Hi Maya, our school team needs its FRC robot for this season: a wheeled robot with an elevator that collects plastic pipes and puts them on a goal. We build just one, in our own workshop, for our own drivers. Machine hours cost us nothing, so the money goes on bought parts. Keep those under 9,000 euros, and plan nothing that needs tooling.

The pipes are PVC, 114.3 mm across, 302 mm long and 0.8 kg. They slide out of a wall chute with its lip 950 mm up, and our drivers will stop up to 100 mm off centre. They want to see the pipe from across the field. With our bumpers touching the goal we want to reach the trough at 460 mm and the branches at 810 and 1,210 mm, which slope up toward us at 35 degrees. Forget the highest level. Bottom to top should take a second at most. Big rubber balls sit against the goal and have to be knocked off as we score. At the end of the match the robot grabs a hanging cage by a 33.4 mm bar and pulls itself off the floor. It should do 5 m/s, and line up sideways without turning.

The event fixes some things: a 12 V 18 Ah lead battery, a 120 A main breaker that people can reach, and padded bumpers all round on boards of 19 x 127 mm. The frame may be 3.05 m round at bumper height, without the bumpers, and the robot may weigh 52 kg without battery and bumpers. Matches last two and a half minutes, on carpet, with hard hits, and the next one can follow soon. So battery and bumpers must come off by hand.

The designer's answer:

**A pipe that never turns**

The branches slope at 35 degrees, so the pipe has to leave the robot pointing 35 degrees down. The chute is behind us when we load and the goal is ahead when we score. A claw would have to take the pipe, turn it and place it, which means a wrist with its own drive. I let the pipe run straight through instead: a funnel at the rear with its floor at 35 degrees, then a roller channel at the same slope, open to the front. The funnel stays on the frame, and the channel rides on the elevator.

At the chute's height the funnel is about 547 mm wide just inside its mouth. Even a pipe lying across it (302 mm) has 122 mm to spare on each side. Gravity alone would slide it down (tan 35° = 0.70, well above plastic on plastic), but wouldn't push it under the rollers, so two 50.8 mm soft wheels feed it in. The elevator rises 14 mm to load. That leaves a step of 1.7 mm down into the channel, so the pipe's nose can't catch. A bar across the front stops the pipe.

The channel is 127 mm wide, with two rollers 165 mm apart. Between wheels and floor there are 105.3 mm for a 114.3 mm pipe. The wheels straddle its crown, so they give nearly 7 mm. One motor geared 3:1 drives both rollers at 2,510 rpm.

The channel's inner plate carries all this on the carriage, so it is aluminium, and whole it would hide the pipe from the left. It has four windows, two 23 mm high and two 41. They keep 13 mm away from the line where the pipe rubs along the plate. There the pipe's round side is already 1.5 mm clear, so its nose can't catch. The weakest row keeps 94 mm of metal, or 94 x 6.35² / 6 = 632 mm³ against bending. The load hangs about 80 mm to the right: even the lift's full 1,450 N would cause 1,450 x 80 / 632 = 184 MPa, against a yield of 240. The windows also save 0.15 kg.

For the balls, a horn swings about the lower roller's own axis, so its belt keeps its length at every angle. A rubber band holds the horn out, and a 101.6 mm wheel at its tip spins the ball away. It yields by 68 degrees when pushed.

**One tall stage**

With the elevator down, the pipe's axis crosses the bumper's face at 280 mm. For the 1,210 mm branch I take about 1,220, so I need 940 mm of travel. Two nested stages would start lower, but add a second frame, more rollers and more play. I take one stage on 1,051 mm uprights and keep the carriage short: 1,051 - 35 (buffer) - 50.8 (beam) - 25.4 (upper roller block) = 940 mm.

Carriage, rollers, horn and pipe should weigh about 6.2 kg, or 61 N. Two motors on a 4:1 gear and 22-tooth sprockets (22.3 mm pitch radius) stall at 2 x 4.05 x 4 / 0.0223 = 1,450 N and give about 215 N continuously. That leaves 150 N to accelerate, so at a 2 m/s limit the trip takes about 0.6 s. Two #25 chains, 135 mm apart, keep the carriage level. At stall each carries 725 N, against a breaking force of 3.5 kN.

The mast stands right of the middle, with the channel beside it and the battery on the left as a counterweight. A 22 degree brace holds it sideways. Angles to the camera guard and the funnel hold it fore and aft.

**Corners that steer**

Lining up sideways rules out fixed wheels. Mecanum wheels would be cheaper, but their rollers give way when another robot pushes. I use four steered and driven wheels, 546 mm apart in a 711 mm square frame. The drive is 50/14 x 16/28 x 45/15 = 6.12:1, so 6,784 rpm becomes 1,108 rpm and 5.9 m/s on a 101.6 mm wheel. Steering is 32/15 x 60/10 = 12.8:1. Turning a standing wheel takes roughly 155 N x 1.1 x 35 mm / 4 = 1.5 N m. The motor could give 10 continuously, but the small steering pulley has only 2.6 belt teeth in mesh, and each would carry 80 N. So I limit the motor to 10 A of the 105 it draws at stall. That gives about 2.6 x 10 / 105 x 12.8 = 3.2 N m, twice what is needed, at 26 N per tooth.

Each wheel hangs between two forks under a thin four-point bearing, with both motors fixed above. Hollow dowels round the forks' screws set the bevel mesh, as screws in clearance holes would let it wander.

**Hanging from the cage**

An arm near the left rail swings out 120 degrees. A soft wheel draws the bar into a throat and a sprung latch shuts behind it. A winch then pulls the arm in. I take 63 kg, the heavy end of my estimate. The bar sits 152 mm from the pivot, so the arm needs up to 63 x 9.81 x 0.152 = 94 N m; the winch's limit is 100 continuous and 120 peak.

With the arm out, the cord passes only about 39 mm from the pivot: 120 / 0.039 = 3.1 kN. This bends the winch shaft by 3.1 kN x 141.6 x 61.6 / 203.2 = 133 N m, about 625 MPa in a 12.7 mm hexagon. Aluminium is out here. The shaft is 42CrMo4, bought quenched and tempered with a yield of 900 MPa. A mechanical brake in the gearbox holds the robot up when the power goes.

**Making one, with free machine hours**

Frame, mast and funnel are stock 6061 tube, sawn and drilled on one 12.7 mm grid. A 5.1 mm hole takes a 5 mm rivet or an M5 screw, so the frame needs no welding. Plain gussets are laser cut, and metal plates with bearing seats are milled. Most of what balls and pipes hit is 3.2 or 6.35 mm polycarbonate, routed flat; it bends where acrylic would crack, and the drivers can see through it. For the hexagonal shafts, belt pulleys are printed in nylon powder, and spacers on end in whole 0.2 mm layers.

We make the module plates, forks, wheels and all spur gears but the motor pinions ourselves. Bevel gears, motor pinions, belts, bearings and chains are bought. Elevator, feed, rollers, grab wheel and winch all use the same type of motor.

**Wires and order of work**

Fourteen motors hang on one hub, each on a 40 A channel. The carriage's leads climb the brace, cross the top tube and run down an energy chain of 41 links to the carriage.

The four modules are built on the bench and dropped into the frame. Then come climber, mast, carriage, rollers, funnel and guard. The hub and the controllers go in once the rivets round them are set. The two left modules lift straight out. The rear right one needs the funnel unbolted, and the camera mount stands over the front right one.

**What holds and what doesn't**

- Frame: 4 x 711 mm = 2.84 m round, and even the bumpers' inner faces, outside all plates and rivet heads at that height, measure only 4 x 726 mm = 2.90 m, under the 3.05 allowed. Met.
- Mass: I budget 56 kg ready to run, or 43 without battery and bumpers; a piece-by-piece sum gives 63 and 47. 43 and 47 are both under 52 kg, but the missing springs, jaw and pivot bearing come on top, so this isn't shown yet. They must go into the sum. To be weighed.
- Loading 100 mm off centre: met by width at the mouth, 122 mm, if the drivers line up with the funnel's middle, which lies about 70 mm right of the robot's. Whether a crosswise pipe always turns into the throat is to be tested.
- Seeing the pipe: met, though from the left only in part. The funnel and the channel's outer plate are clear. On the left the inner plate's windows show 135 x 64 = 8,640 mm² of the pipe, a quarter of its side, and with the lift up the 90 mm of its nose ahead of the plate are free as well. At full lift the windows stand above the mast. With the lift down, its front upright crosses the two foremost ones, and the energy chain hides over half of the upper one behind them.
- Levels: the axis reaches 1,220 mm at the bumper's face, so 810 is in reach. The pipe clears its stop bar from about 400 mm up, so the trough is too. 1,210 is open: full lift leaves nothing to spare, and I must ask how far the branch's tip lies behind the goal's face. If it needs more, the uprights must grow. Aim is to be tested.
- Bottom to top in a second: 0.6 s by calculation, to be tested.
- 5 m/s: 5.9 at no load, to be tested on carpet. Sideways travel: met, as all four wheels steer.
- Balls: to be tested. The horn's wheel stays 31 mm behind the bumper's face, so it reaches only balls that bulge past that. Their size and place must be asked for, and the horn's length set to suit.
- Climb: missed. With the arm upright only the wheel's grip stops the bar from sliding lengthwise, and the long pivot shaft bends about 4 mm at full cord pull, so it needs another bearing beside the arm. A slip would drop the robot, so the head needs a rubber-faced jaw that grips harder whichever way the bar slides. Its wedge angle, its rubber and its room beside wheel and latch have to be worked out, for twice the weight, as lift-off jerks: 2 x 63 x 9.81 = 1,236 N. Whether it leaves the event's bar unmarked is to be tested.
- Battery and breaker: met. The battery is held by a strap, a plug and a cover on four thumb screws, and the breaker's button is at the rear edge.
- Bumpers: met, two halves on the required boards, with four thumb screws each.
- Match: 120 A for two and a half minutes would take 5 Ah. The battery's 18 Ah hold only for slow discharge, and at 120 A it gives far less, so its charge is to be tested in a full practice match. Hard hits aren't worked out yet: bumper brackets and mast have to be calculated for a stop from full speed.
- Cost: not costed. Stock tube, only three motor types and home-made modules serve it. All bought parts must be priced against the 9,000 euros before we order.
- Tooling: met, no part we make needs its own mould or die.

The single stage has a price: the mast's top is at 1,160 mm and the cables arch to about 1,200. The brief gives no starting height, so I must check the event's limit before we cut tube. The horn's wheel stands 54 mm outside the frame and one funnel wall 39 mm. Both are inside the bumpers, but an inspector may object, so I need the event's rule on that too. The horn can fold only above 300 mm of lift, as its fingers would meet the camera guard lower down. The trough needs only 180 mm, so there the horn can't yield until fingers or guard are reshaped. The elevator has no brake and sinks when the power goes. That could crush a hand, so here the design still misses a need: constant-force springs from the mast's head must balance the empty carriage, (6.2 - 0.8) x 9.81 = 53 N. Between the energy chain and the rear lift chain 70 mm are free, but the top shaft crosses them and the carriage rises level with the mast's head. Where the springs' drums sit and where their strips hold the carriage has to be worked out. Until they are in, nobody reaches under a raised carriage.

The model that follows has neither these springs nor the climber's jaw and extra bearing yet. Before release I will weigh the carriage, add them all, try the elevator with the breaker off and hang the robot just above a support.

design.py (build123d, millimetres) builds the pieces and their assembly, and ends with product, the parts list, where each made piece names the folder of its shop programs. Its other words: bodies: what moves as one, the first standing still; joins: how the copies of a body hold; joints: a tree, each at 0 in the pose drawn; stops: copies that meet at the end of a range; couples: gears, screws, belts and cables; rolls: how it runs on the floor; springs: their two ends; cables: drawn only; order: each copy with the way it comes from, and how far; show: about six seconds of the product at work; along: threaded on before the wire is fixed; slings: cloth or cord fast to two bodies; yearly: how many are made in a year; spec: the ratings, loads, sizes and flows of such a product; drives: what moves each axis; tools: tool points with their payload. Part 1 of 6:

FILE: design.py
"""Competition robot: swerve base, chain lift, roller scorer with horn, powered funnel, cage grabber. The front is -y."""

import math

from build123d import *


INCH, TWO_INCH = 25.4, 50.8  # sides of the tubes
GRID, GRID_HOLE = 12.7, 5.1  # hole pattern of the tubes; takes a 5 rivet or an M5 screw
THIN_WALL, THICK_WALL = 1.6, 3.175
SHEET, GUARD_T, PLATE, PANEL = 3.04, 4.76, 6.35, 3.175  # aluminium sheet, guard plates, side plates, plastic panels
EDGE = 10  # rivet to a gusset's edge
THIN_SHEET, BEND_R = 1.52, 1.6  # bent brackets
CLEAR = {3: 3.4, 4: 4.5, 5: 5.5, 6: 6.6, 8: 8.5}  # clearance holes
THREAD_PITCH = {3: 0.5, 4: 0.7, 5: 0.8, 6: 1.0, 8: 1.25}
BREAK = 0.4  # lead-in on turned ends and bores
HEX, HEX_FIT, HEX_PRINTED = 12.7, 12.76, 12.9  # 1/2 inch hex shaft; bore in metal; printed bore
HEX_TAP = 14  # M5 in each shaft end
HEX_RING, HEX_FLANGE, HEX_FLANGE_T, HEX_HUB = 28.575, 31.1, 1.6, 18  # flanged hex bearing FR8; hubs touch its inner ring only
SEAT_GRIP = 0.01  # the seat of a pressed bearing is this much under its size, N7
HEX_SEAT, PLASTIC_SEAT = HEX_RING - SEAT_GRIP, HEX_RING - 0.08  # in aluminium; in polycarbonate
END_FLOAT = 0.2  # a hex shaft stands this far out of each bearing, so that its end screws load neither
HEX_PROUD = HEX_FLANGE_T + END_FLOAT
SLIP = 0.03  # play of a seat that screws hold
LAYER = 0.2  # of the filament printer
WASHER_T = 1.2
PENNY_D, PENNY_T = 25, 1.5  # this washer covers the soft hub of a wheel that sits on a shaft's free end
MOTOR_SHAFT, PRESS_BORE, MOTOR_PILOT = 8, 7.97, 19.05
BIG_CIRCLE, SMALL_CIRCLE = 50.8, 34.9  # bolt circles of the NEO and of the X44
NEO_CASE = [(59, 9), (58, 51), (54, 3)]  # from its face: mounting plate, can, back wall
NEO_SHAFT_IN, ANVIL_HOLE = 60, 5  # its shaft runs to the back wall, where the NEO V1.1 has a #10-32 hole for pressing pinions
X44_D, X44_FLATS, X44_L = 47.4, 43.8, 75
SPLINE_TEETH, SPLINE_ROOT, SPLINE_START, PINION_L = 15, 7, 7.5, 13  # its shaft is splined from here, and tapped M5
KEY_HOLE = 12  # clears that screw's head, and lets a key reach it
MOTOR_STAND = 22.2  # spacers under an X44
MODULE, FINE_MODULE, BACKLASH = 1.25, 0.8, 0.1
BELT_PITCH, BELT_W, BELT_BACK, BELT_LAND = 5, 9, 1.17, 0.57  # HTD 5M
BELT_TOOTH = [(0.58, 1.94), (1.07, 1.61), (1.44, 0.97), (1.75, 0)]  # half a tooth: along, deep
GROOVE_R, GROOVE_SUNK = 1.85, 0.4  # pulley groove for that belt
PULLEY_L, PULLEY_TRACK, PULLEY_RIM = 16.4, 10, 1.5  # over the hubs, between the flanges, flange
MOTOR_TEETH, ROLLER_TEETH, LINK_TEETH = 12, 36, 24  # 3:1 from a motor, 1:1 between rollers
PINION_TEETH, GEAR_TEETH, GEAR_L, GEAR_HUB = 12, 48, 12.7, 1.5  # 4:1 of the lift and the grab wheel
GEAR_CENTRES = MODULE * (PINION_TEETH + GEAR_TEETH) / 2

UP, DOWN, RIGHT, LEFT, REAR, FRONT = (0, 0, 1), (0, 0, -1), (1, 0, 0), (-1, 0, 0), (0, 1, 0), (0, -1, 0)
FLIP = Rot(180, 0, 0)
ON_FLOOR = (Align.CENTER, Align.CENTER, Align.MIN)


def polar(radius, angle, start=(0, 0)):
    return start[0] + radius * math.cos(math.radians(angle)), start[1] + radius * math.sin(math.radians(angle))


def heading(start, end):
    return math.degrees(math.atan2(end[1] - start[1], end[0] - start[0]))


def pair(centre, spread, angle):
    """Two places, spread apart along angle."""
    return [polar(spread / 2, angle + turn, centre) for turn in (0, 180)]


def belt_centres(teeth, first, second):
    """Centre distance of two pulleys in an endless belt."""
    r1, r2 = first * BELT_PITCH / math.tau, second * BELT_PITCH / math.tau
    centres = teeth * BELT_PITCH / 2
    for _ in range(30):
        lean = math.asin((r1 - r2) / centres)
        centres = (teeth * BELT_PITCH - r1 * (math.pi + 2 * lean) - r2 * (math.pi - 2 * lean)) / (2 * math.cos(lean))
    return centres


def pulley_od(teeth):
    return teeth * BELT_PITCH / math.pi - 2 * BELT_LAND


def gear_od(module, teeth):
    return module * (teeth + 2)


# ---- Frame
HALF = 355.6  # 28 inch square
INSIDE, RAIL_LINE = HALF - INCH, HALF - INCH / 2
RAIL_TOP = 104.7
RAIL_MID, PAN_TOP = RAIL_TOP - INCH, RAIL_TOP - TWO_INCH
SPINE_X = 101.6  # the uprights stand on it
SPINE_L, SPINE_R = SPINE_X - INCH, SPINE_X + INCH
MAST_Y = (-190.5, 12.7)  # middles of the uprights
MAST_MID = sum(MAST_Y) / 2
CROSS_Y, SHORT_RAIL_END = (*MAST_Y, 190.5), -GRID  # the two under the uprights end short of the lift's drive, and its plates tie them on
PAN_NOTCH = 215.9  # corners are open from here, for the wheels
PAN_GRID, PAN_WINDOW = 38.1, 43  # diamond lattice
PAN_RIVETS = [
    *[polar(along, turn + 90, polar(RAIL_LINE, turn)) for turn in (0, 90, 180, 270) for along in (-190.5, -63.5, 63.5, 190.5)],
    *[(SPINE_X, y) for y in (-304.8, -127, 127, 304.8)],
    *[(x, y) for y in CROSS_Y for x in (-304.8, -127, -50.8)],
    (50.8, CROSS_Y[2]),
]
SPINE_ACCESS = 15  # the screw of the lift's stop post goes in through the pan and the spine's floor
TEE_HOLES = [(0, -GRID), (3 * GRID, 0), (0, GRID), (2 * GRID, 0)]

# ---- Swerve module, about its steering axis; the frame's corner lies toward +x +y
TRACK = 273.05  # steering axes from the middle
WHEEL_D, WHEEL_W, TREAD_T = 101.6, 38.1, 6.35
AXLE_Z = WHEEL_D / 2
RIM_D, RIM_BORE, LIP_D, LIP_W = WHEEL_D - 2 * TREAD_T, 82, 94, 1.5  # the tread lies between two lips
WHEEL_RING, WHEEL_RING_W = 26, 8  # 6000 bearings; the one on the gear's side stands out of the web and centres the gear
WHEEL_BEARING, WEB_FACE = 14.5, 9.5  # from the wheel's middle: their outer faces, and the gear's seat
HUB_GAP, WHEEL_SEAT = 2 * (WHEEL_BEARING - WHEEL_RING_W), WHEEL_RING - SEAT_GRIP
WHEEL_OUTSIDE = [(LIP_D, LIP_W), (RIM_D, WHEEL_W - 2 * LIP_W), (LIP_D, LIP_W)]
WHEEL_INSIDE = [(RIM_BORE, WHEEL_W / 2 - WHEEL_BEARING), (WHEEL_SEAT, WHEEL_RING_W), (23, HUB_GAP), (WHEEL_SEAT, WEB_FACE - HUB_GAP / 2), (RIM_BORE, WHEEL_W / 2 - WEB_FACE)]
WHEEL_WINDOWS, WHEEL_WINDOW_D, BEVEL_BOLTS, WHEEL_TAP = 31, 18, 17.5, 9  # radius and size of six windows; radius of six screws; depth of each M4
TREAD_SCREWS, TREAD_SINK, TREAD_GAP = [(turn, z) for turn in (-8, 8, 120, 240) for z in (-5, 5)], 4.2, 0.5  # angle, from the middle; their heads bear on the fabric backing
SMALL_BEARING_W, SMALL_FLANGE_T = 5, 1  # F686 and 6802 alike; flange of the first
LAY_RING, LAY_RING_W, LAY_FLANGE_T = 22, 7, 1.5  # F608 bearings
AXLE_D, AXLE_L = 10, 60
FORK_T, FORK_HALF, FORK_SLOT, FORK_SCREW, FORK_TAP, FORK_TOP = 12.7, 30, 14.5, 23, 20, RAIL_TOP - AXLE_Z
AXLE_HOLE, AXLE_THREAD = 10.03, 8
DOWEL_D, DOWEL_L, DOWEL_FIT = 8, 8, 0.02  # hollow dowels round the forks' screws set the bevel mesh; tight in the base pulley, free in the forks
DOWEL_SEAT, DOWEL_SINK = DOWEL_D + 0.1, DOWEL_L / 2 + 1  # in a fork; the play takes up the error in the pitch of its two seats
FORK_IN = (AXLE_L - FORK_T) / 2
FORK_SCREWS = [(x * (FORK_IN + FORK_T / 2), y * FORK_SCREW) for x in (1, -1) for y in (1, -1)]
RING_BORE, RING_OD, RING_W, RING_LIP = 88.9, 101.6, 6.35, 97  # four-point bearing KA035
RING_SCREWS = [polar(54.4, 45 + 80 * k) for k in range(-2, 3)]
MAIN_T, MODULE_SPACER_L = 7.94, 47.6
MAIN_TOP = RAIL_TOP + MAIN_T
MOTOR_PLATE_Z = MAIN_TOP + MODULE_SPACER_L
MOTOR_Z = MOTOR_PLATE_Z + PLATE
MAIN_OUT, MAIN_IN, MAIN_CUT = HALF - TRACK, 66, 30
BOLT_LINE = RAIL_LINE - TRACK
MODULE_BOLTS = [(BOLT_LINE, BOLT_LINE), (BOLT_LINE - 9 * GRID, BOLT_LINE), (BOLT_LINE, BOLT_LINE - 5 * GRID), (BOLT_LINE, BOLT_LINE - 9 * GRID)]
MODULE_SPACERS = [(56, -24), (-20, 57), (-58, -14), (-14, -58)]
DRIVE_TEETH, IDLER_TEETH, STEP_TEETH, LAY_TEETH, BEVEL_TEETH = 14, 50, 28, 16, (15, 45)  # 6.12:1
STEER_TEETH, STEER_GEAR_TEETH, STEER_PULLEY_TEETH, BASE_TEETH, STEER_BELT_TEETH = 15, 32, 10, 60, 64  # 12.8:1
BEVEL_MODULE, BEVEL_FACE, BEVEL_WEB, BEVEL_BACK = 1.5, 10, 5, 38  # the pinion's back lies this far over the axle
LAY_X = MODULE * (STEP_TEETH + LAY_TEETH) / 2
DRIVE_ANGLE, STEER_ANGLE = 143, -45
DRIVE_MOTOR = polar(MODULE * (DRIVE_TEETH + IDLER_TEETH) / 2, DRIVE_ANGLE)
STEER_SHAFT = polar(belt_centres(STEER_BELT_TEETH, BASE_TEETH, STEER_PULLEY_TEETH), STEER_ANGLE)
STEER_MESH = 172  # from that shaft to its motor
STEER_MOTOR = polar(FINE_MODULE * (STEER_TEETH + STEER_GEAR_TEETH) / 2, STEER_MESH, STEER_SHAFT)
MOTOR_SCREWS = [at for motor in (DRIVE_MOTOR, STEER_MOTOR) for at in pair(motor, BIG_CIRCLE, heading((0, 0), motor) + 90)]
ENCODER_SPAN = 34
BASE_T, BASE_BOSS, BASE_BAND, GEAR_W = 20, 2, 11, 8
GROOVE_L = BASE_BAND + 0.5
BASE_TOP = RAIL_TOP + BASE_T
COLUMN_D, COLUMN_HEAD, COLUMN_PILOT, IDLER_L = 15, 17.5, 3, 20  # for 6802 bearings
IDLER_Z = BASE_TOP + BASE_BOSS
BASE_OUTSIDE = [(RING_BORE - SLIP, RING_W), (RING_BORE + 3, BASE_T - BASE_BAND - RING_W), (pulley_od(BASE_TEETH), BASE_BAND), (COLUMN_HEAD, BASE_BOSS)]
BASE_INSIDE = [(CLEAR[6], BASE_T + BASE_BOSS - COLUMN_PILOT), (COLUMN_D + SLIP, COLUMN_PILOT)]
FORK_SINK, SINK_D = 8, 11  # counterbores of the M6 screws
BELT_Z = BASE_TOP - BASE_BAND / 2
COLUMN = [(COLUMN_D, IDLER_L + COLUMN_PILOT), (COLUMN_HEAD, 18.5)]
COLUMN_TAP, MAGNET_D, MAGNET_L = 14, 6, 10
IDLER_SPIGOT, IDLER_SPIGOT_L, IDLER_SEAT = 30, 6, 24 - SEAT_GRIP  # the double gear is two halves, pressed together between its bearings
IDLER_JOINT = IDLER_L - SMALL_BEARING_W - IDLER_SPIGOT_L
STEP_OUTSIDE = [(gear_od(MODULE, STEP_TEETH), GEAR_W), (31.5, IDLER_JOINT - GEAR_W), (IDLER_SPIGOT + 0.04, IDLER_SPIGOT_L)]
STEP_INSIDE = [(IDLER_SEAT, SMALL_BEARING_W), (22, IDLER_L - 2 * SMALL_BEARING_W)]
IDLER_W = IDLER_L - IDLER_JOINT
IDLER_INSIDE = [(IDLER_SPIGOT, IDLER_SPIGOT_L), (IDLER_SEAT, SMALL_BEARING_W)]
DRIVE_PINION_Z, DRIVE_PINION_L, KEY_W, CLIP_GROOVE, E_CLIP_T = IDLER_Z + IDLER_L - GEAR_W, 10, 2, 6, 0.7  # keyed, and held by an E-clip DIN 6799
LAY_END = AXLE_Z + 25.6  # at the bevel pinion's nose
LAY_SHAFT = [(MOTOR_SHAFT, BASE_TOP + LAY_FLANGE_T - LAY_END), (10.5, BASE_BOSS - LAY_FLANGE_T), (gear_od(MODULE, LAY_TEETH), GEAR_W)]
LAY_TAP = 10
STEER_RING = 13  # F686 bearings
STEER_SPINDLE = [(6, SMALL_BEARING_W), (MOTOR_SHAFT + 0.03, MODULE_SPACER_L - 2 * SMALL_FLANGE_T), (6, SMALL_BEARING_W)]
STEER_GEAR_Z, STEER_GEAR_W = MOTOR_PLATE_Z - 11, 7
SPINDLE_Z = MAIN_TOP + SMALL_FLANGE_T - SMALL_BEARING_W
SPINDLE_KNURLS = [(BELT_Z - SPINDLE_Z, BELT_W), (STEER_GEAR_Z + STEER_GEAR_W / 2 - SPINDLE_Z, STEER_GEAR_W)]  # under pulley and gear: middle, length

# ---- Bumpers
BUMPER_Z, BOARD_H, BOARD_T, FOAM_T, CLOTH_T = 23.5, 127, 19, 57, 0.5
BUMPER_IN = 363  # inner face of the cloth; clears the rivet heads on the rails
BOARD_IN = BUMPER_IN + CLOTH_T
BOARD_OUT = BOARD_IN + BOARD_T
BUMPER_MID = BUMPER_Z + BOARD_H / 2
CLOTH_H, CLOTH_WRAP, CLOTH_R, FOAM_R = BOARD_H + 2, 42, 1, 6  # inside the cloth; turned down the board's back
SEAM, MITRE_GAP = 2, 0.25  # each half stops this short of the middle; between cloth panels
ANGLE_LEG, ANGLE_T = 38.1, 3.175  # aluminium angle
CORNER_H, CORNER_SCREW = 101.6, (30, 31.75)  # corner angle; its screws from the corner and from the middle
SIDE_MOUNT, END_MOUNT, MOUNT_Z = 139.7, 165.1, 127  # brackets along the rails, height of their screws
CORNER_SINK, TEE_NUT_HOLE = 8, 8
STAPLE_Z = 57  # above and below the middle
SIDE_STAPLES, END_STAPLES = (-320, -110, 110, 320), (40, 320)
PACKER_L, PACKER_H, PACKER_T, PACKER_AT = 340, 34, 7.5, 176  # strips on the boards' backs, which pass a hit straight into the rails
PAD_L, PAD_T, PAD_AT = 36, 3, 281  # the same over the guard and the funnel's shoe, between their rivets and bolts

# ---- Electrics on the pan: middle, turn, span of the two screws
BATTERY, BATTERY_SIZE = (-212, -85.7), (181, 167, 77)  # 12 V 18 Ah, lying between a cross rail and the climber's plate; the bay takes one 4 larger each way
BATTERY_SIDES = (BATTERY[0] - 98, BATTERY[0] + 98)  # two posts stand on each
BATTERY_POSTS = [(x, -120) for x in BATTERY_SIDES]
STRAP_T, STRAP_W, STRAP_SLOT = 1.5, 38, (6, 44)  # a webbing strap runs round battery and pan, and is drawn tight by hand
STRAP_SLOTS = pair(BATTERY, BATTERY_SIZE[0] + STRAP_SLOT[0], 0)
UNITS = {
    "Power hub": [((-165, 101.6), 0, 200)],
    "Controller": [((228, 0), 90, 120)],
    "Battery plug": [((-55, -71), 0, 20)],
    "Gyro": [((15, -90), 90, 32)],
    "Steering controller": [((x, y), 90, 50) for x, y in ((170, 268), (-180, 268), (-180, -268), (170, -268))],
}
UNIT_SCREWS = [at for places in UNITS.values() for middle, turn, span in places for at in pair(middle, span, turn)]
PLUG_SIZE, LEAD_PLUG_L = (37, 48, 16), 33  # SB50: the robot's half, and what shows of the battery's
BREAKER, BREAKER_SPAN, BREAKER_FOOT = (-35, 300), 60, 6  # on two posts at the rear edge, its button over the decks and away from all that moves
BREAKER_POSTS = pair(BREAKER, BREAKER_SPAN, 0)

# ---- Deck covers: outline and posts
DECK_Z, POST_D, POST_TAP, LONG_TAP = 152, 9.525, 13, 16
FRONT_DECK = [(-203, -INSIDE, 6), (122, -INSIDE, 6), (122, -214, 6), (-30, -214, 8), (-30, -170, 6), (-148, -170, 6), (-148, -207, 8), (-203, -207, 6)]
WINCH_SLOT = [(-30, 22, 6), (-220, 22, 7), (-220, 38, 7), (-30, 38, 6)]
BREAKER_BAY = [(12, INSIDE, 6), (12, 240, 8), (-102, 240, 8), (-102, INSIDE, 6)]
CARRIAGE_BAY = [(150, -36, 6), (186, -36, 8), (186, -142, 8), (150, -142, 6)]
LEFT_DECK = [(-INSIDE, -125, 6), (-178, -125, 8), (-178, -166, 6), (-30, -166, 6), *WINCH_SLOT, (-30, 116, 8), (70, 116, 6), (70, 166, 6), (-INSIDE, 166, 6)]  # the only one over the battery
REAR_DECK = [(-178, 168, 6), (70, 168, 6), (70, INSIDE, 6), *BREAKER_BAY, (-178, INSIDE, 6)]
RIGHT_DECK = [(150, -178, 6), (INSIDE, -178, 6), (INSIDE, 185, 6), (150, 185, 6), *CARRIAGE_BAY]
FRONT_POSTS = [(-125, -315), (55, -315), (-125, -228), (55, -228)]
LEFT_POSTS = [*[(x, -25) for x in BATTERY_SIDES], (-310, 115), (30, 150)]
REAR_POSTS = [(-125, 315), (55, 315), (-125, 228), (55, 228)]
RIGHT_POSTS = [(200, -160), (312, -160), (200, 165), (312, 165)]
DECK_POSTS = FRONT_POSTS + LEFT_POSTS + REAR_POSTS + RIGHT_POSTS
PAN_POSTS = DECK_POSTS + BATTERY_POSTS + BREAKER_POSTS

# ---- Lift; places are (x, z)
MAST_L = 1051
MAST_TOP = RAIL_TOP + MAST_L
MAST_FRONT, MAST_REAR = MAST_Y[0] - INCH / 2, MAST_Y[1] + INCH / 2
MAST_ROWS = (SPINE_X - GRID, SPINE_X + GRID)
CHAIN_PITCH, SPROCKET_TEETH, CHAIN_RUN = 6.35, 22, 158  # chain #25; pitches between the shafts
TENSIONER_LINK, TENSIONER_LINKS = 3, 5  # pitches under the top shaft, and its length; it clears both sprockets at the ends of the travel
SPROCKET_R = CHAIN_PITCH / 2 / math.sin(math.pi / SPROCKET_TEETH)
SPROCKET_L, CHAIN_SPREAD = 12.7, 134.8
CHAIN_Y = (MAST_MID - CHAIN_SPREAD / 2, MAST_MID + CHAIN_SPREAD / 2)
TOP_SHAFT = (33, MAST_TOP - 3 * GRID)
FOOT_SHAFT = (TOP_SHAFT[0], TOP_SHAFT[1] - CHAIN_RUN * CHAIN_PITCH)
OUTER_SPACER = CHAIN_Y[0] - SPROCKET_L / 2 - MAST_FRONT
LIFT_MOTOR_ANGLES = (135, 225)
LIFT_MOTORS = [polar(GEAR_CENTRES, angle, FOOT_SHAFT) for angle in LIFT_MOTOR_ANGLES]
LIFT_MOTOR_SCREWS = [at for motor, angle in zip(LIFT_MOTORS, LIFT_MOTOR_ANGLES) for at in pair(motor, SMALL_CIRCLE, angle + 90)]
TOP_TUBE_X = -9
TOP_LEFT = TOP_TUBE_X - INCH / 2
PLUG_W, PLUG_T, PLUG_L, PLUG_TAP = 47.4, 22, 25.4, (5, 7.6, 1.6)  # the short side thread: size, depth, spare pitches
BRACE_L, BRACE_LEAN, BRACE_TOP = 1016, 22, (37, 1063.5)  # its first hole
BRACE_HOLES = [polar(k * GRID, -90 - BRACE_LEAN, BRACE_TOP) for k in range(79)]
BRACE_HEAD_RIVETS, BRACE_FOOT_RIVETS = BRACE_HOLES[:4], BRACE_HOLES[67:74:3]
LOOM_D, TIE_HOLES = 12, (6, 8, 26.5, 44, 56)  # the sleeve behind it; its ties, in holes
TOP_SCREWS = [*[(x, MAST_TOP - GRID) for x in MAST_ROWS], (TOP_TUBE_X, MAST_TOP - GRID), (TOP_TUBE_X, MAST_TOP - 3 * GRID)]
TOP_RIVETS = [(x, MAST_TOP - k * GRID) for x in MAST_ROWS for k in (3, 5, 7)]
TOP_GUSSET_Z = MAST_TOP - 7.7 * GRID
FRONT_GUSSET = [(TOP_LEFT, MAST_TOP, 5), (TOP_LEFT, 1103, 4), (36, 1096, 9), (3, 1016, 8), (24, 1008, 8), (80, TOP_GUSSET_Z, 6), (SPINE_R, TOP_GUSSET_Z, 5), (SPINE_R, MAST_TOP, 5)]
REAR_GUSSET = [(TOP_LEFT, MAST_TOP, 5), (TOP_LEFT, 1100, 5), (SPINE_L, 1088, 6), (SPINE_L, TOP_GUSSET_Z, 5), (SPINE_R, TOP_GUSSET_Z, 5), (SPINE_R, MAST_TOP, 5)]
CAP_REACH, CAP_RIVETS = 76, (3 * GRID, 5 * GRID)  # top plate along the top tube
FOOT_RIVETS = [(x, MAST_TOP - k * GRID) for x in MAST_ROWS for k in (74, 77, 80)]
FOOT_RAIL_RIVETS = [(SHORT_RAIL_END - k * GRID, RAIL_MID + z) for k in (1, 4) for z in (-GRID, GRID)]
FOOT_LEFT = SHORT_RAIL_END - 4 * GRID - EDGE
FOOT_EDGE = [(FOOT_LEFT, RAIL_TOP, 8), (FOOT_LEFT, PAN_TOP + 2, 5), (SPINE_L - 4, PAN_TOP + 2, 5), (SPINE_L - 4, RAIL_TOP + 6, 6)]
FOOT_GUSSET = [*FOOT_EDGE, (SPINE_R, RAIL_TOP + 6, 5), (SPINE_R, 232, 5), (50, 232, 8), (0, 212, 8), (0, 125, 20)]
GEARBOX_PLATE = [*FOOT_EDGE, (147, RAIL_TOP + 6, 5), (147, 143, 5), (SPINE_R, 160, 10), (SPINE_R, 232, 5), (76, 232, 8), (-20, 160, 20), (-24, 115, 15)]
GUARD_CLEAT_Z, GUARD_CLEAT_L = MAST_TOP - 60 * GRID, 76.2  # an angle ties the front upright to the camera guard, which braces the mast fore and aft
LAMP_Z, LAMP_OUT, LAMP_HOLE, LAMP_BRACKET_W = 1003, 34, 22.5, 38  # 22 mm signal lamp
LAMP_RIVETS = [(x, MAST_TOP - 14 * GRID) for x in MAST_ROWS]

# ---- Energy chain: it hangs from the top tube, and folds between the lift's chains as the carriage rises; places are (x, z)
TRACK_PITCH, TRACK_W, TRACK_H, TRACK_WALL = 25, 33, 15, 1.5  # a link: across, thick, its plates and crossbars
TRACK_BEND, TRACK_PLUMB, TRACK_SLANT = 6, 12, 23  # links in the bend, in the plumb run over it, and in the slanting run to the top
TRACK_Y = MAST_MID - 2 * GRID
TRACK_END_HOLES, TRACK_END_L, TRACK_END_T = (1.5 * GRID, 3.5 * GRID), 56, 2  # an end bracket, from its pin
TRACK_TOP = (TOP_TUBE_X + INCH / 2 + TRACK_H / 2, MAST_TOP - GRID - TRACK_END_HOLES[1])
TRACK_FOOT_X, TRACK_R = SPINE_L - PLATE - TRACK_H / 2, TRACK_PITCH / 2 / math.sin(math.pi / 2 / TRACK_BEND)
TRACK_LEAN = math.degrees(math.asin((TRACK_TOP[0] - TRACK_FOOT_X + 2 * TRACK_R) / (TRACK_SLANT * TRACK_PITCH)))
TRACK_SLANT_PINS = [polar(k * TRACK_PITCH, -90 - TRACK_LEAN, TRACK_TOP) for k in range(TRACK_SLANT + 1)]
TRACK_CENTRE = (TRACK_FOOT_X - TRACK_R, TRACK_SLANT_PINS[-1][1] - TRACK_PLUMB * TRACK_PITCH)
TRACK_PINS = [
    *TRACK_SLANT_PINS,
    *[polar(k * TRACK_PITCH, -90, TRACK_SLANT_PINS[-1]) for k in range(1, TRACK_PLUMB)],
    *[polar(TRACK_R, 180 + 180 * k / TRACK_BEND, TRACK_CENTRE) for k in range(TRACK_BEND + 1)],
]
TRACK_SCREWS = [(TRACK_Y, TRACK_CENTRE[1] + along) for along in TRACK_END_HOLES]  # (y, z) on the carriage

# ---- Carriage
STOP_POST_D, STOP_POST_H, STOP_POST_TAP = 50, 35, 10  # a rubber buffer; when it has given 9.6, the lower blocks land on the spine
CARRIAGE_W, CARRIAGE_Z = 152.4, RAIL_TOP + STOP_POST_H  # one square beam, with a block over and under each end
CARRIAGE_MID, CARRIAGE_TOP = CARRIAGE_Z + INCH, CARRIAGE_Z + TWO_INCH
BLOCK_T, ROLLER_D, ROLLER_W, ROLLER_PLAY = 25.4, 19, 6, 0.2  # 626 bearings; each block can be set 0.25 either way on its bolts
TRAVEL = MAST_TOP - CARRIAGE_TOP - BLOCK_T  # 940: the pipe's axis then passes the bumper's face at 1220, and meets the tip of the branch whose top is at 1210
NOSE, NOSE_TIP, EAR, EAR_BACK, BLOCK_BOLT = 15.5, 2, 23.5, 41, 50.8  # the block: half its nose; the rest from the upright's inner face
BLOCK_SINK_D, BLOCK_SINK = 9.5, 5.5  # counterbores of its bolts
ROLLER_OUT, ROLLER_IN, ROLLER_STAND = INCH + ROLLER_D / 2 + ROLLER_PLAY, ROLLER_D / 2 + ROLLER_PLAY, EAR + 0.3
CARRIAGE_POST_W, CARRIAGE_POST_L = 38.1, 266.7  # two posts stiffen the plate that carries the scorer
CARRIAGE_Y = (MAST_MID - INCH, MAST_MID + INCH)
CARRIAGE_BOLTS = [(y, CARRIAGE_MID + z) for y in CARRIAGE_Y for z in (-GRID, GRID)]
CARRIAGE_RIVETS = [(MAST_MID + y, CARRIAGE_MID) for y in (-3 * GRID, 3 * GRID)]
CARRIAGE_POST_RIVETS = [(y, CARRIAGE_Z + k * GRID) for y in CARRIAGE_Y for k in (8, 14, 20)]
ANCHOR_L, ANCHOR_HALF, ANCHOR_NOSE, ANCHOR_FOOT, ANCHOR_T = 25.4, 5.5, 17.5, 20, 4.76  # a fork that closes the chain
ANCHOR_SLOT, ANCHOR_SLOT_DEEP, ANCHOR_PIN = 5, 7.5, 2.4  # takes the chain's end links, and lets the sprocket's teeth through
ANCHOR_LINK, ANCHOR_LINKS = 6, 3  # pitches from the foot shaft to its lowest pin, and from there to its highest
ANCHOR_Z, ANCHOR_REACH = FOOT_SHAFT[1] + (ANCHOR_LINK + ANCHOR_LINKS / 2) * CHAIN_PITCH, SPINE_L - PLATE - FOOT_SHAFT[0] - SPROCKET_R
ANCHOR_SCREW, ANCHOR_SPAN = 13.5, 14  # from the chain; between the two
ANCHOR_SCREWS = [at for y, way in zip(CHAIN_Y, (1, -1)) for at in pair((y + way * ANCHOR_SCREW, ANCHOR_Z), ANCHOR_SPAN, 90)]
MASTER_PIN, MASTER_W, MASTER_T, MASTER_H = 2.31, 11.3, 0.76, 5.1  # a duplex master link, ISO 606 04C-2 (#25-2), spans the fork: its pins, the room between its plates, a plate
MASTER_GROOVE, MASTER_END, MASTER_CLIP_T, MASTER_CLIP_H = 1.7, 0.75, 0.4, 4.4  # a pin's groove and each of its ends; the spring clip
MASTER_WINDOW, MASTER_MOUTH = 2.5, 40  # the clip's window passes a pin's end; half the angle of its open end
HOME_SENSOR, HOME_SENSOR_SIZE = (SPINE_X + ROLLER_OUT, CARRIAGE_Z - BLOCK_T / 2), (16, 24, 11)  # (x, z) on the gearbox plate; a roller's screw passes 2 before its face

# ---- Scorer; places are (y, z)
SLOPE = 35
CHANNEL_X, CHANNEL_W = 177.8, 127
CHANNEL_R = CHANNEL_X + CHANNEL_W
CARRIER_X = CHANNEL_X - 2 * PLATE
PIPE_D, SQUEEZE, SCORER_WHEEL_D, WHEEL_L = 114.3, 9, 76.2, 25.4  # 4 inch PVC pipe
ROLLER_BELT_TEETH, MOTOR_BELT_TEETH, HORN_BELT_TEETH = 90, 63, 78
LOWER = (-234, 530)
UPPER = polar(belt_centres(ROLLER_BELT_TEETH, LINK_TEETH, LINK_TEETH), SLOPE, LOWER)
SCORER_MOTOR_ANGLE = 211.5
SCORER_MOTOR = polar(belt_centres(MOTOR_BELT_TEETH, ROLLER_TEETH, MOTOR_TEETH), SCORER_MOTOR_ANGLE, UPPER)
SCORER_MOTOR_SCREWS = pair(SCORER_MOTOR, SMALL_CIRCLE, SCORER_MOTOR_ANGLE + 90)
FLOOR_DROP = PIPE_D + SCORER_WHEEL_D / 2 - SQUEEZE  # from the line of the rollers
SHORT_SPACER = MOTOR_STAND - PULLEY_L
WHEEL_GAP = CHANNEL_W - 2 * (MOTOR_STAND + WHEEL_L)
STANDOFF_D = 11.11
BAND_POST, STOP_PEG, SCORER_STANDOFFS = (-203, 596), (-198, 559), [(-15, 723), (-140, 598)]
BLOCK_SIDE, BLOCK_L = 12.7, 38.1  # floor blocks


def on_floor(along, up=0):
    """A place by the scorer's floor: along it from under the lower roller, and over its top face."""
    return polar(up - FLOOR_DROP, SLOPE + 90, polar(along, SLOPE, LOWER))


FLOOR_SPAN, FLOOR_BLOCKS = (-30, 172), (10, 125)
FLOOR_SCREWS = [on_floor(along + step, -PANEL - BLOCK_SIDE / 2) for along in FLOOR_BLOCKS for step in (-GRID, GRID)]
SCORER_BACK = -5
SCORER_PLATE = [(*on_floor(-38, -19), 6), (*on_floor((SCORER_BACK - on_floor(0, -19)[0]) / math.cos(math.radians(SLOPE)), -19), 6), (SCORER_BACK, 742, 7), (-186, 607, 10), (-212, 607, 9), (-268, 532, 26)]
CARRIER_PLATE = [(CARRIAGE_Y[0] - INCH / 2, CARRIAGE_Z, 5), (CARRIAGE_Y[1] + INCH / 2, CARRIAGE_Z, 5), (-13, 330, 60), (-13, 530, 8), (-165, 424, 8), (-165, 330, 60)]
CARRIER_WINDOW = [(MAST_MID, z, INCH / 2) for z in (210, 380)]
BEAM_SENSORS = [on_floor(along, PIPE_D / 2) for along in (90, 188)]  # one sees the pipe; the other that its tail has left the funnel
BEAM_WINDOW, BEAM_SPAN = 8, 18  # they look through the inner plate
BEAM_SCREWS = [at for sensor in BEAM_SENSORS for at in pair(sensor, BEAM_SPAN, SLOPE)]
MOTOR_LEADS, LEADS_HOLE = (-158, 545), 14  # a way through the inner plate
SIGHT_BAYS, SIGHT_ROWS = ((-18, 52), (90, 155)), ((21, 44), (71, 112))  # windows that show the pipe: along the floor, and over it; it rubs between the rows
SIGHT_WINDOWS = [[(*on_floor(start, low), 6), (*on_floor(end, low), 6), (*on_floor(end, high), 6), (*on_floor(start, high), 6)] for start, end in SIGHT_BAYS for low, high in SIGHT_ROWS]

# ---- Horn; places are (y, z)
HORN_ANGLE, HORN_WHEEL_D = 157.4, 101.6
HORN = polar(belt_centres(HORN_BELT_TEETH, LINK_TEETH, LINK_TEETH), HORN_ANGLE, LOWER)
THRUST_T, HORN_PLAY, BOSS_RIM = 5.5, 0.3, 1.6
HORN_X = CHANNEL_R + PLATE + THRUST_T + HORN_PLAY
BOSS_SPIGOT, BOSS_JOURNAL, BOSS_HEAD = 35, 38, 44  # the horn swings on this boss
BOSS = [(BOSS_SPIGOT + 0.1, PLATE), (BOSS_JOURNAL - HORN_PLAY, THRUST_T + PLATE + 2 * HORN_PLAY), (BOSS_HEAD, BOSS_RIM)]  # the spigot is knurled
BOSS_END = CHANNEL_R + sum(length for _, length in BOSS)
HORN_OUTER_X = BOSS_END + HEX_FLANGE_T + PULLEY_L
HORN_GAP = HORN_OUTER_X - HORN_X - PLATE
HORN_WHEEL_X = 272
PEG_D = 12.7
LOBE = (-169, 572)
LOBE_R = LOBE[0] - STOP_PEG[0] - PEG_D / 2  # its front edge lies on the stop peg
HORN_TIES = [polar(72, HORN_ANGLE, LOWER), (-178, 577)]  # the rubber band hooks on the second
FINGER_BOLTS = [(-129, 416), (-151, 396)]
HORN_ROOT, HORN_TIP = 27, 20  # radii of the arm at the roller and at the wheel
HORN_OUTLINE = [(*HORN, HORN_TIP), (-480, 275, -308), (-188, 420, 10), (*FINGER_BOLTS[1], 11), (*FINGER_BOLTS[0], 11), (*LOBE, LOBE_R), (LOBE[0] - LOBE_R - 9, 556, -9), (*LOWER, HORN_ROOT)]
FINGER = [(-170, 402, 8), (-104, 356, 60), (-72, 288, 5), (-42, 278, 5), (-56, 345, 80), (-140, 440, 10)]
HORN_TAPER = math.degrees(math.asin((HORN_ROOT - HORN_TIP) / math.dist(LOWER, HORN)))
HORN_FOLD = HORN_ANGLE - heading(LOWER, BAND_POST) + HORN_TAPER - math.degrees(math.asin((HORN_ROOT + PEG_D / 2) / math.dist(LOWER, BAND_POST)))  # until the arm meets the band's peg

# ---- Funnel; places are (y, z)
RAMP = (0, 531)  # a point in the top face of the sloping tubes
FLOOR_STEP = math.dist(RAMP, on_floor(0)) * math.sin(math.radians(heading(on_floor(0), RAMP) - SLOPE)) + PANEL  # from the funnel's floor down to the scorer's
LOAD_LIFT = round((FLOOR_STEP - 2) / math.cos(math.radians(SLOPE)))  # the lift takes a pipe at this height, which leaves a step of 2
RAMP_START, RUNNER_L, BEAM_L, BACK_TUBE_L = 48, 330.2, 368.3, 393.7
RAMP_END = RAMP_START + RUNNER_L + INCH
LEG_X = (SPINE_R - INCH / 2, RAIL_LINE)
INNER_RUNNER_X = 311.15
LEG_TOP, LEG_LEAN, LEG_L = (61.6, 539), 30, 482.6
STRUT_FOOT, STRUT_LEAN, STRUT_L = (195.8, 358), 16, 342.9


def on_beam(hole):
    return polar(INCH / 2, SLOPE - 90, polar(RAMP_START + hole * GRID, SLOPE, RAMP))


def on_leg(hole):
    return polar(hole * GRID, LEG_LEAN - 90, LEG_TOP)


def on_strut(hole):
    return polar(hole * GRID, 90 - STRUT_LEAN, STRUT_FOOT)


KNEE_RIVETS = [on_beam(1), on_beam(3), on_leg(1), on_leg(4)]
FORK_RIVETS = [on_leg(17), on_strut(1), on_strut(3), on_leg(13)]
HEAD_RIVETS = [on_strut(23), on_strut(25), on_beam(21), on_beam(17)]
SHOE_BOLTS = [(k * GRID, RAIL_MID + GRID) for k in (19, 20, 24, 25)]  # with these and the stay's out, the funnel lifts off the module under it
SHOE_LEG_RIVETS = [on_leg(hole) for hole in (29, 30, 36, 37)]
SHOE_HOLLOW = 15
SHOE = [(*SHOE_BOLTS[0], EDGE), (*SHOE_BOLTS[-1], EDGE), (*SHOE_LEG_RIVETS[0], INCH / 2), (*polar(INCH / 2 + SHOE_HOLLOW, LEG_LEAN + 180, on_leg(34.5)), -SHOE_HOLLOW)]
STAY_LEG, STAY_L, STAY_Z = 63.5, 101.6, MAST_TOP - 49 * GRID  # an angle ties the funnel's knee to the rear upright
STAY_BOLTS, STAY_RIVETS = [on_beam(2), on_leg(2)], [(SPINE_X - GRID, STAY_Z + k * GRID) for k in (-3, -1, 1, 3)]
BRIDGE, BRIDGE_L = RAMP_START + 8 * GRID, INNER_RUNNER_X - INCH / 2 - SPINE_R  # a tube under the floor, where the feed wheels press; along the ramp
BRIDGE_RIVETS = [*[(x, BRIDGE + step) for x in (RAIL_LINE, INNER_RUNNER_X) for step in (-GRID, GRID)], *[(SPINE_R + k * GRID, BRIDGE) for k in (11, 12)]]  # (x, along the ramp)
BACK_LINE = RAMP_END - INCH / 2
CORNER_RIVETS = [(RAIL_LINE, BACK_LINE + GRID), (RAIL_LINE, BACK_LINE - 3 * GRID), (INNER_RUNNER_X, BACK_LINE - 3 * GRID), (INNER_RUNNER_X, BACK_LINE - 2 * GRID), (RAIL_LINE - 2 * GRID, BACK_LINE), (RAIL_LINE - 4 * GRID, BACK_LINE)]
SPONSOR_HOLES, SPONSOR_SPAN = (5, 24), (2, 26)  # along the legs, in holes
FEED, FEED_TIE, FEED_WHEEL_D, FEED_WHEEL_L = (50, 732), (56, 782), 50.8, 12.7
FEED_MOTOR_ANGLE, FEED_BELT_TEETH = 116.5, 50
FEED_MOTOR = polar(belt_centres(FEED_BELT_TEETH, ROLLER_TEETH, MOTOR_TEETH), FEED_MOTOR_ANGLE, FEED)
FEED_MOTOR_SCREWS = pair(FEED_MOTOR, SMALL_CIRCLE, FEED_MOTOR_ANGLE + 90)
FEED_LEFT = SPINE_R + PLATE
FEED_LOOM_D, FEED_LOOM = 14, [(326, 194, 124), (346, 218, 138), (347, 228, 184), (346, 169, 289), (346, 100, 411), (346, 52, 495), (346, 34, 532), (347, 28, 600), (349, 8, 722)]  # (x, y, z) of the motor's taped leads
FEED_TIES = (3, 4, 7)  # the stretches of it that have a tie
FEED_WHEEL_X = CHANNEL_X + CHANNEL_W / 2 - FEED_WHEEL_L
TRUSS = [(82, 478, 8), (100, 490, 8), (86, 560, 40), (88, 580, 10), (72, 735, 60), (66, 794, 10), (28, 824, 20), (-8, 790, 20), (30, 735, 60), (30, 672, 60), (44, 548, 12)]
TRUSS_WINDOWS = [[(41, 662, 2.6), (52, 570, 2.6), (72, 600, 2.6)], [(45, 680, 2.6), (75, 620, 2.6), (65, 712, 2.6), (40, 708, 2.6)], [(33, 768, 2.6), (40, 755, 2.6), (61, 756, 2.6), (59, 771, 2.6)]]
FEED_PLATE = [(82, 478, 8), (100, 490, 8), (95, 700, 20), (60, 822, 8), (16, 822, 8), (28, 700, 20), (44, 548, 12)]
FLOOR_RIVETS = [*[(LEG_X[0], RAMP_START + k * GRID) for k in (10, 17)], *[(INNER_RUNNER_X, RAMP_START + k * GRID) for k in (2, 8, 24)], *[(x, BACK_LINE) for x in (38.1, 88.9, 139.7, 165.1, 304.8)]]  # none in the track of the pipe
FUNNEL_FLOOR = [(152, 8, 8), (327, 8, 8), (327, RAMP_END, 4), (-63.5, RAMP_END, 4), (-63.5, 365, 10), (101.6, 190, 20), (101.6, 145, 6), (152, 145, 8)]
ROOF_TOP, ROOF_LIP = (315, 1120), (150, 814)
MOUTH_LEFT, FLOOR_LEFT, THROAT_LEFT = -335, (-50, 402), (172, 183)  # the left wall: x at the roof's top; (x, along the ramp) at its ends on the floor
WALL_START, WALL_SKEW = (303, 16), 8  # the right wall stands plumb
WALL_LOW, WALL_RISE, WALL_BACK = 85, 112, [(359, 790), (396, 1100), (345, 1124)]
WALL_GAP, THROAT_X, THROAT_START, THROAT_LAP = 4, 180, 18, 1  # each wall stands proud of the next, so that no edge faces the pipe
TAB_T, TAB_L, TAB_LEG, TAB_HOLE, TAB_SPAN = 1.52, 36, 25, 15, 17
CLIP_HOLES, CLIP_T, CLIP_L, CLIP_H = (14, 27), 4, 42, 30

# ---- Camera guard; places are (y, z)
STOP_BAR, STOP_BAR_D = (-304, 411), 19.05  # a pipe butts on it while the lift is at its loading height
GUARD_RIVETS = [(y, RAIL_MID) for y in (-228.6, -254)]
GUARD_OUTER_RIVETS = [*GUARD_RIVETS, (-203.2, RAIL_MID), (-317.5, RAIL_MID)]
GUARD_INNER_RIVETS = [(y, RAIL_MID + z) for y in (-215.9, -241.3) for z in (-GRID, GRID)]
OUTER_GUARD = [(-353, PAN_TOP + 2, 5), (-182, PAN_TOP + 2, 5), (-186, 334, 8), (-313, 431, 12), (-353, 105, 20)]
INNER_GUARD = [(-252, PAN_TOP + 2, 5), (-204, PAN_TOP + 2, 5), (-204, 457, 6), (-319, 417, 12)]
CLEAT_BOLTS = [(MAST_FRONT - GRID, GUARD_CLEAT_Z + z) for z in (-INCH, INCH)]
CLEAT_RIVETS = [(SPINE_R - u, GUARD_CLEAT_Z + z) for u in (GRID, INCH) for z in (-GRID, GRID)]  # (x, z)
MOUNT_LOW, MOUNT_H, MOUNT_BACK, MOUNT_WALL = 262, 86, -206, 18
MOUNT_NOSE, CAMERA_YAW = (140, -284), 40
MOUNT_TURN = 35  # it lies corner to corner on the printer's bed

MOUNT_SCREWS = [(MOUNT_BACK - MOUNT_WALL / 2, z) for z in (275, 325)]
CAMERA_ALONG, CAMERA_Z, CAMERA_SIZE, CAMERA_SPAN = 48, 308, (80, 48, 18), 70
RADIO_X, RADIO_Z, RADIO_SIZE, RADIO_SPAN = 290, 300, (112, 67, 30), 90
INSERT_HOLE = 6  # heat-set inserts M5

# ---- Climber; places are (x, z)
CLIMB_Y = -CROSS_Y[0] - INCH / 2  # outer faces of its plates
PIVOT, WINCH, ARM_Y, ARM_DROOP, ARM_SWING = (-317, 395), (-234, 265), -7, 30, 120
PIVOT_D, JOURNAL_D, BUSH_D, BUSH_RIM = 20.6, 10, 13, 1.5  # flanged sintered bushes 10 x 13
BUSH_GRIP, JOURNAL_PLAY = 0.04, 0.08  # half of the play goes when the bush is pressed in
ARM_L, ARM_TAIL = 152.4, 25.4
CLIMB_PLATE = [(-329, PAN_TOP + 2, 5), (-184, PAN_TOP + 2, 5), (-184, 303, 6), (-240, 315, 70), (-308, 408, 10), (-329, 408, 10)]
CLIMB_RIVETS = [(x, RAIL_MID + z) for x in (-304.8, -203.2) for z in (-GRID, GRID)]
RIVET_SINK_D, RIVET_SINK = 11, 2  # on the battery's side their heads lie under the plate's face
WINCH_SCREWS = pair(WINCH, BIG_CIRCLE, 0)
WINCH_PLATE_Y, WINCH_PLATE_T, WINCH_SOCKET = MAST_REAR, 9.53, 15  # a third plate carries the gear motor and a bearing close behind the spool
WINCH_RIVETS = [(x, RAIL_MID + z) for x in (-190.5, -165.1, -139.7) for z in (-GRID, GRID)]
WINCH_PLATE = [(*WINCH, 34), (-262, 150, -58), (*WINCH_RIVETS[0], EDGE), (*WINCH_RIVETS[4], EDGE), (*WINCH_RIVETS[5], EDGE)]
WINCH_WINDOW = [(-202, 205, 7), (-171, 125, 14)]
SPOOL = [(36, 3), (22, 18), (36, 3)]
SPOOL_Y, COLLAR_L, KNOT_HOLE = -45, 9.5, (13.5, 3.5)  # the cord is knotted behind a flange: radius and size of its hole
CORD_D, CORD_LEVER = 3, 8 * GRID  # it ends in a spliced eye round a post on the side of the arm
CORD_POST_D, CORD_POST_L, CORD_TAP, CORD_WASHER_T = 15.875, 6, 18, 2  # on an M8 screw in the arm's solid plug
ARM_PLUG_L, HEAD_TAP = 38.1, 12
SPRING_WIRE, SPRING_R, SPRING_L, SPRING_Y, SPRING_PEG = 3, 13, 54, 114, 8  # torsion spring that swings the arm out; its screw stands this far before it
SPRING_HOLE = polar(SPRING_R, -90, PIVOT)
GRAB, GRAB_MOTOR_ANGLE = (-62, 102), 217  # on the head plate: across, and up from the arm
GRAB_MOTOR = polar(GEAR_CENTRES, GRAB_MOTOR_ANGLE, GRAB)
GRAB_MOTOR_SCREWS = pair(GRAB_MOTOR, SMALL_CIRCLE, GRAB_MOTOR_ANGLE + 90)
CHEEK_SCREWS = [(-62, 140), (-40, 70)]
THROAT, THROAT_FLOOR = (-29, 5.5), 62  # its walls take a cage bar of 33.4, which the wheel nips by 4 and draws in
LATCH, LATCH_R, LATCH_TIP, LATCH_TAIL = (17, 132), 8, 31, 20  # the bar pushes it aside and is then shut in; its tail lies on a peg
LATCH_PEG, LATCH_BORE = (LATCH[0] + LATCH_TAIL, LATCH[1] - LATCH_R - POST_D / 2), 9.6
LATCH_OPEN = 180 + 2 * heading(LATCH, LATCH_PEG)  # until its tip meets the same peg
LATCH_WIRE, LATCH_COIL_R, LATCH_COIL_L = 1, 5.8, 6  # its torsion spring
PRONG = [(28, 22, 40), (46, 100, 20), (46, 172, 8), (26, 178, 6), (THROAT[1], 146, 20), (THROAT[1], THROAT_FLOOR, 17), (THROAT[0], THROAT_FLOOR, 17)]
HEAD_PLATE = [(-122, 62, 12), (-58, 4, 20), (4, -56, 8), (28, -56, 8), *PRONG, (THROAT[0], 142, 20), (-98, 156, 30)]


# ---- Features that many pieces share
def cornered(corners):
    """A face through corners (x, y, radius)."""
    count, arcs = len(corners), []
    for k, (x, y, radius) in enumerate(corners):
        at = Vector(x, y)
        back, ahead = ((Vector(*corners[(k + step) % count][:2]) - at).normalized() for step in (-1, 1))
        half = math.acos(back.dot(ahead)) / 2
        middle = at + (back + ahead).normalized() * (radius / math.sin(half) - radius)
        arcs.append((at + back * (radius / math.tan(half)), middle, at + ahead * (radius / math.tan(half))))
    return joined(arcs)


def wrapped(circles):
    """A face drawn anticlockwise round circles (x, y, radius); a negative radius is a hollow."""
    ways = [heading(a, b) - 90 - math.degrees(math.asin((b[2] - a[2]) / math.dist(a[:2], b[:2]))) for a, b in zip(circles, circles[1:] + circles[:1])]
    arcs = []
    for k, (x, y, radius) in enumerate(circles):
        sweep = (ways[k] - ways[k - 1]) % 360 - 360 * (radius < 0)
        arcs.append([Vector(*polar(radius, ways[k - 1] + share * sweep, (x, y))) for share in (0, 0.5, 1)])
    return joined(arcs)


def joined(arcs):
    """A face of three-point arcs with straight lines between them."""
    with BuildSketch(mode=Mode.PRIVATE) as sketch:
        with BuildLine():
            for arc, following in zip(arcs, arcs[1:] + arcs[:1]):
                if (arc[0] - arc[2]).length > 1e-4:
                    ThreePointArc(*arc)
                if (arc[2] - following[0]).length > 1e-4:
                    Line(arc[2], following[0])
        make_face()
    return sketch.sketch


def plate(outline, thick, holes=(), windows=(), datum=(0, 0)):
    """A flat piece on z = 0 with datum at its origin. holes: (diameter, places)."""
    with BuildPart() as part:
        with BuildSketch():
            with Locations((-datum[0], -datum[1])):
                add(outline)
                if windows:
                    add(list(windows), mode=Mode.SUBTRACT)
                for diameter, places in holes:
                    with Locations(*places):
                        Circle(diameter / 2, mode=Mode.SUBTRACT)
        extrude(amount=thick)
    return part.part


def gusset(rivets):
    return plate(wrapped([(*at, EDGE) for at in rivets]), SHEET, [(GRID_HOLE, rivets)], datum=rivets[0])


def grid_stations(length):
    return [k * GRID for k in range(1, int(length / GRID + 0.01))]


def grid_rows(side):
    return (-GRID, 0, GRID) if side > INCH else (0,)


def tube(length, wide, high, wall, skip=0):
    """Perforated tube along x; the first skip holes of its sides are left out."""
    stations = grid_stations(length)
    with BuildPart() as part:
        with BuildSketch(Plane.YZ):
            Rectangle(wide, high)
            Rectangle(wide - 2 * wall, high - 2 * wall, mode=Mode.SUBTRACT)
        extrude(amount=length)
        with Locations(*[(x, y) for x in stations for y in grid_rows(wide)]):
            Cylinder(GRID_HOLE / 2, 2 * high, mode=Mode.SUBTRACT)
        with Locations(*[(x, 0, z) for x in stations[skip:] for z in grid_rows(high)]):
            Cylinder(GRID_HOLE / 2, 2 * wide, rotation=(90, 0, 0), mode=Mode.SUBTRACT)
    return part.part


def profile(steps, lead):
    """Points (radius, z) along steps (diameter, length), with both ends broken by lead: inward if it is positive."""
    points, z = [], 0
    for diameter, length in steps:
        points += [(diameter / 2, z), (diameter / 2, z + length)]
        z += length
    if not lead:
        return points
    (low, _), (high, _) = points[0], points[-1]
    return [(low - lead, 0), (low, abs(lead)), *points[1:-1], (high, z - abs(lead)), (high - lead, z)]


def height(steps):
    return sum(length for _, length in steps)


def turned(outside, inside=None, lead=BREAK):
    """A round piece on z = 0 from its steps outside and inside."""
    bore = profile(inside, -lead) if inside else [(0, 0), (0, height(outside))]
    with BuildPart(mode=Mode.PRIVATE) as part:
        with BuildSketch(Plane.XZ):
            Polygon(*profile(outside, lead), *bore[::-1], align=None)
        revolve(axis=Axis.Z)
    return part.part


def tap_drill(size, depth, spare=3):
    """Diameter and full depth of the hole for a blind thread."""
    return round(size - THREAD_PITCH[size], 1), depth + spare * THREAD_PITCH[size]


def blind_thread(size, depth, spare=3):
    """What drill and tap take out, downward from z = 0."""
    core, drilled = tap_drill(size, depth, spare)
    point = core / 2 / math.tan(math.radians(59))
    with BuildPart(mode=Mode.PRIVATE) as hole:
        with BuildSketch(Plane.XZ):
            Polygon((0, 0), (0, -drilled - point), (core / 2, -drilled), (core / 2, -depth), (size / 2, -depth), (size / 2, 0), align=None)
        revolve(axis=Axis.Z)
    return hole.part


def drilled_seat(diameter, depth):
    """What a twist drill takes out, downward from z = 0."""
    with BuildPart(mode=Mode.PRIVATE) as hole:
        with BuildSketch(Plane.XZ):
            Polygon((0, 0), (0, -depth - diameter / 2 / math.tan(math.radians(59))), (diameter / 2, -depth), (diameter / 2, 0), align=None)
        revolve(axis=Axis.Z)
    return hole.part


def end_threads(bar, length, size, depth):
    with BuildPart() as part:
        add(bar)
        with Locations(FLIP, Pos(0, 0, length)):
            add(blind_thread(size, depth), mode=Mode.SUBTRACT)
    return part.part


def standoff(diameter, length, size=5, depth=POST_TAP):
    return end_threads(turned([(diameter, length)]), length, size, depth)


def sleeve(diameter, bore, length):
    return turned([(diameter, length)], [(bore, length)], lead=0.2)


def hex_bore(body, across=HEX_FIT):
    with BuildPart() as part:
        add(body)
        with BuildSketch():
            RegularPolygon(across / 2, 6, major_radius=False)
        extrude(amount=200, both=True, mode=Mode.SUBTRACT)
    return part.part


def hex_shaft(length):
    with BuildPart() as bar:
        with BuildSketch():
            RegularPolygon(HEX / 2, 6, major_radius=False)
        extrude(amount=length)
    return end_threads(bar.part, length, 5, HEX_TAP)


def hex_spacer(length):
    """The whole layers that fit into length."""
    return hex_bore(turned([(HEX_HUB, LAYER * math.floor(round(length / LAYER, 3)))]), HEX_PRINTED)


def half_tooth(module, teeth, radius):
    """Half the angle that an involute tooth of 20 degrees fills at radius."""
    base, involute = module * teeth / 2 * math.cos(math.radians(20)), lambda a: math.tan(a) - a
    return math.degrees((math.pi / 2 - BACKLASH / module) / teeth + involute(math.radians(20)) - involute(math.acos(min(base / radius, 1))))
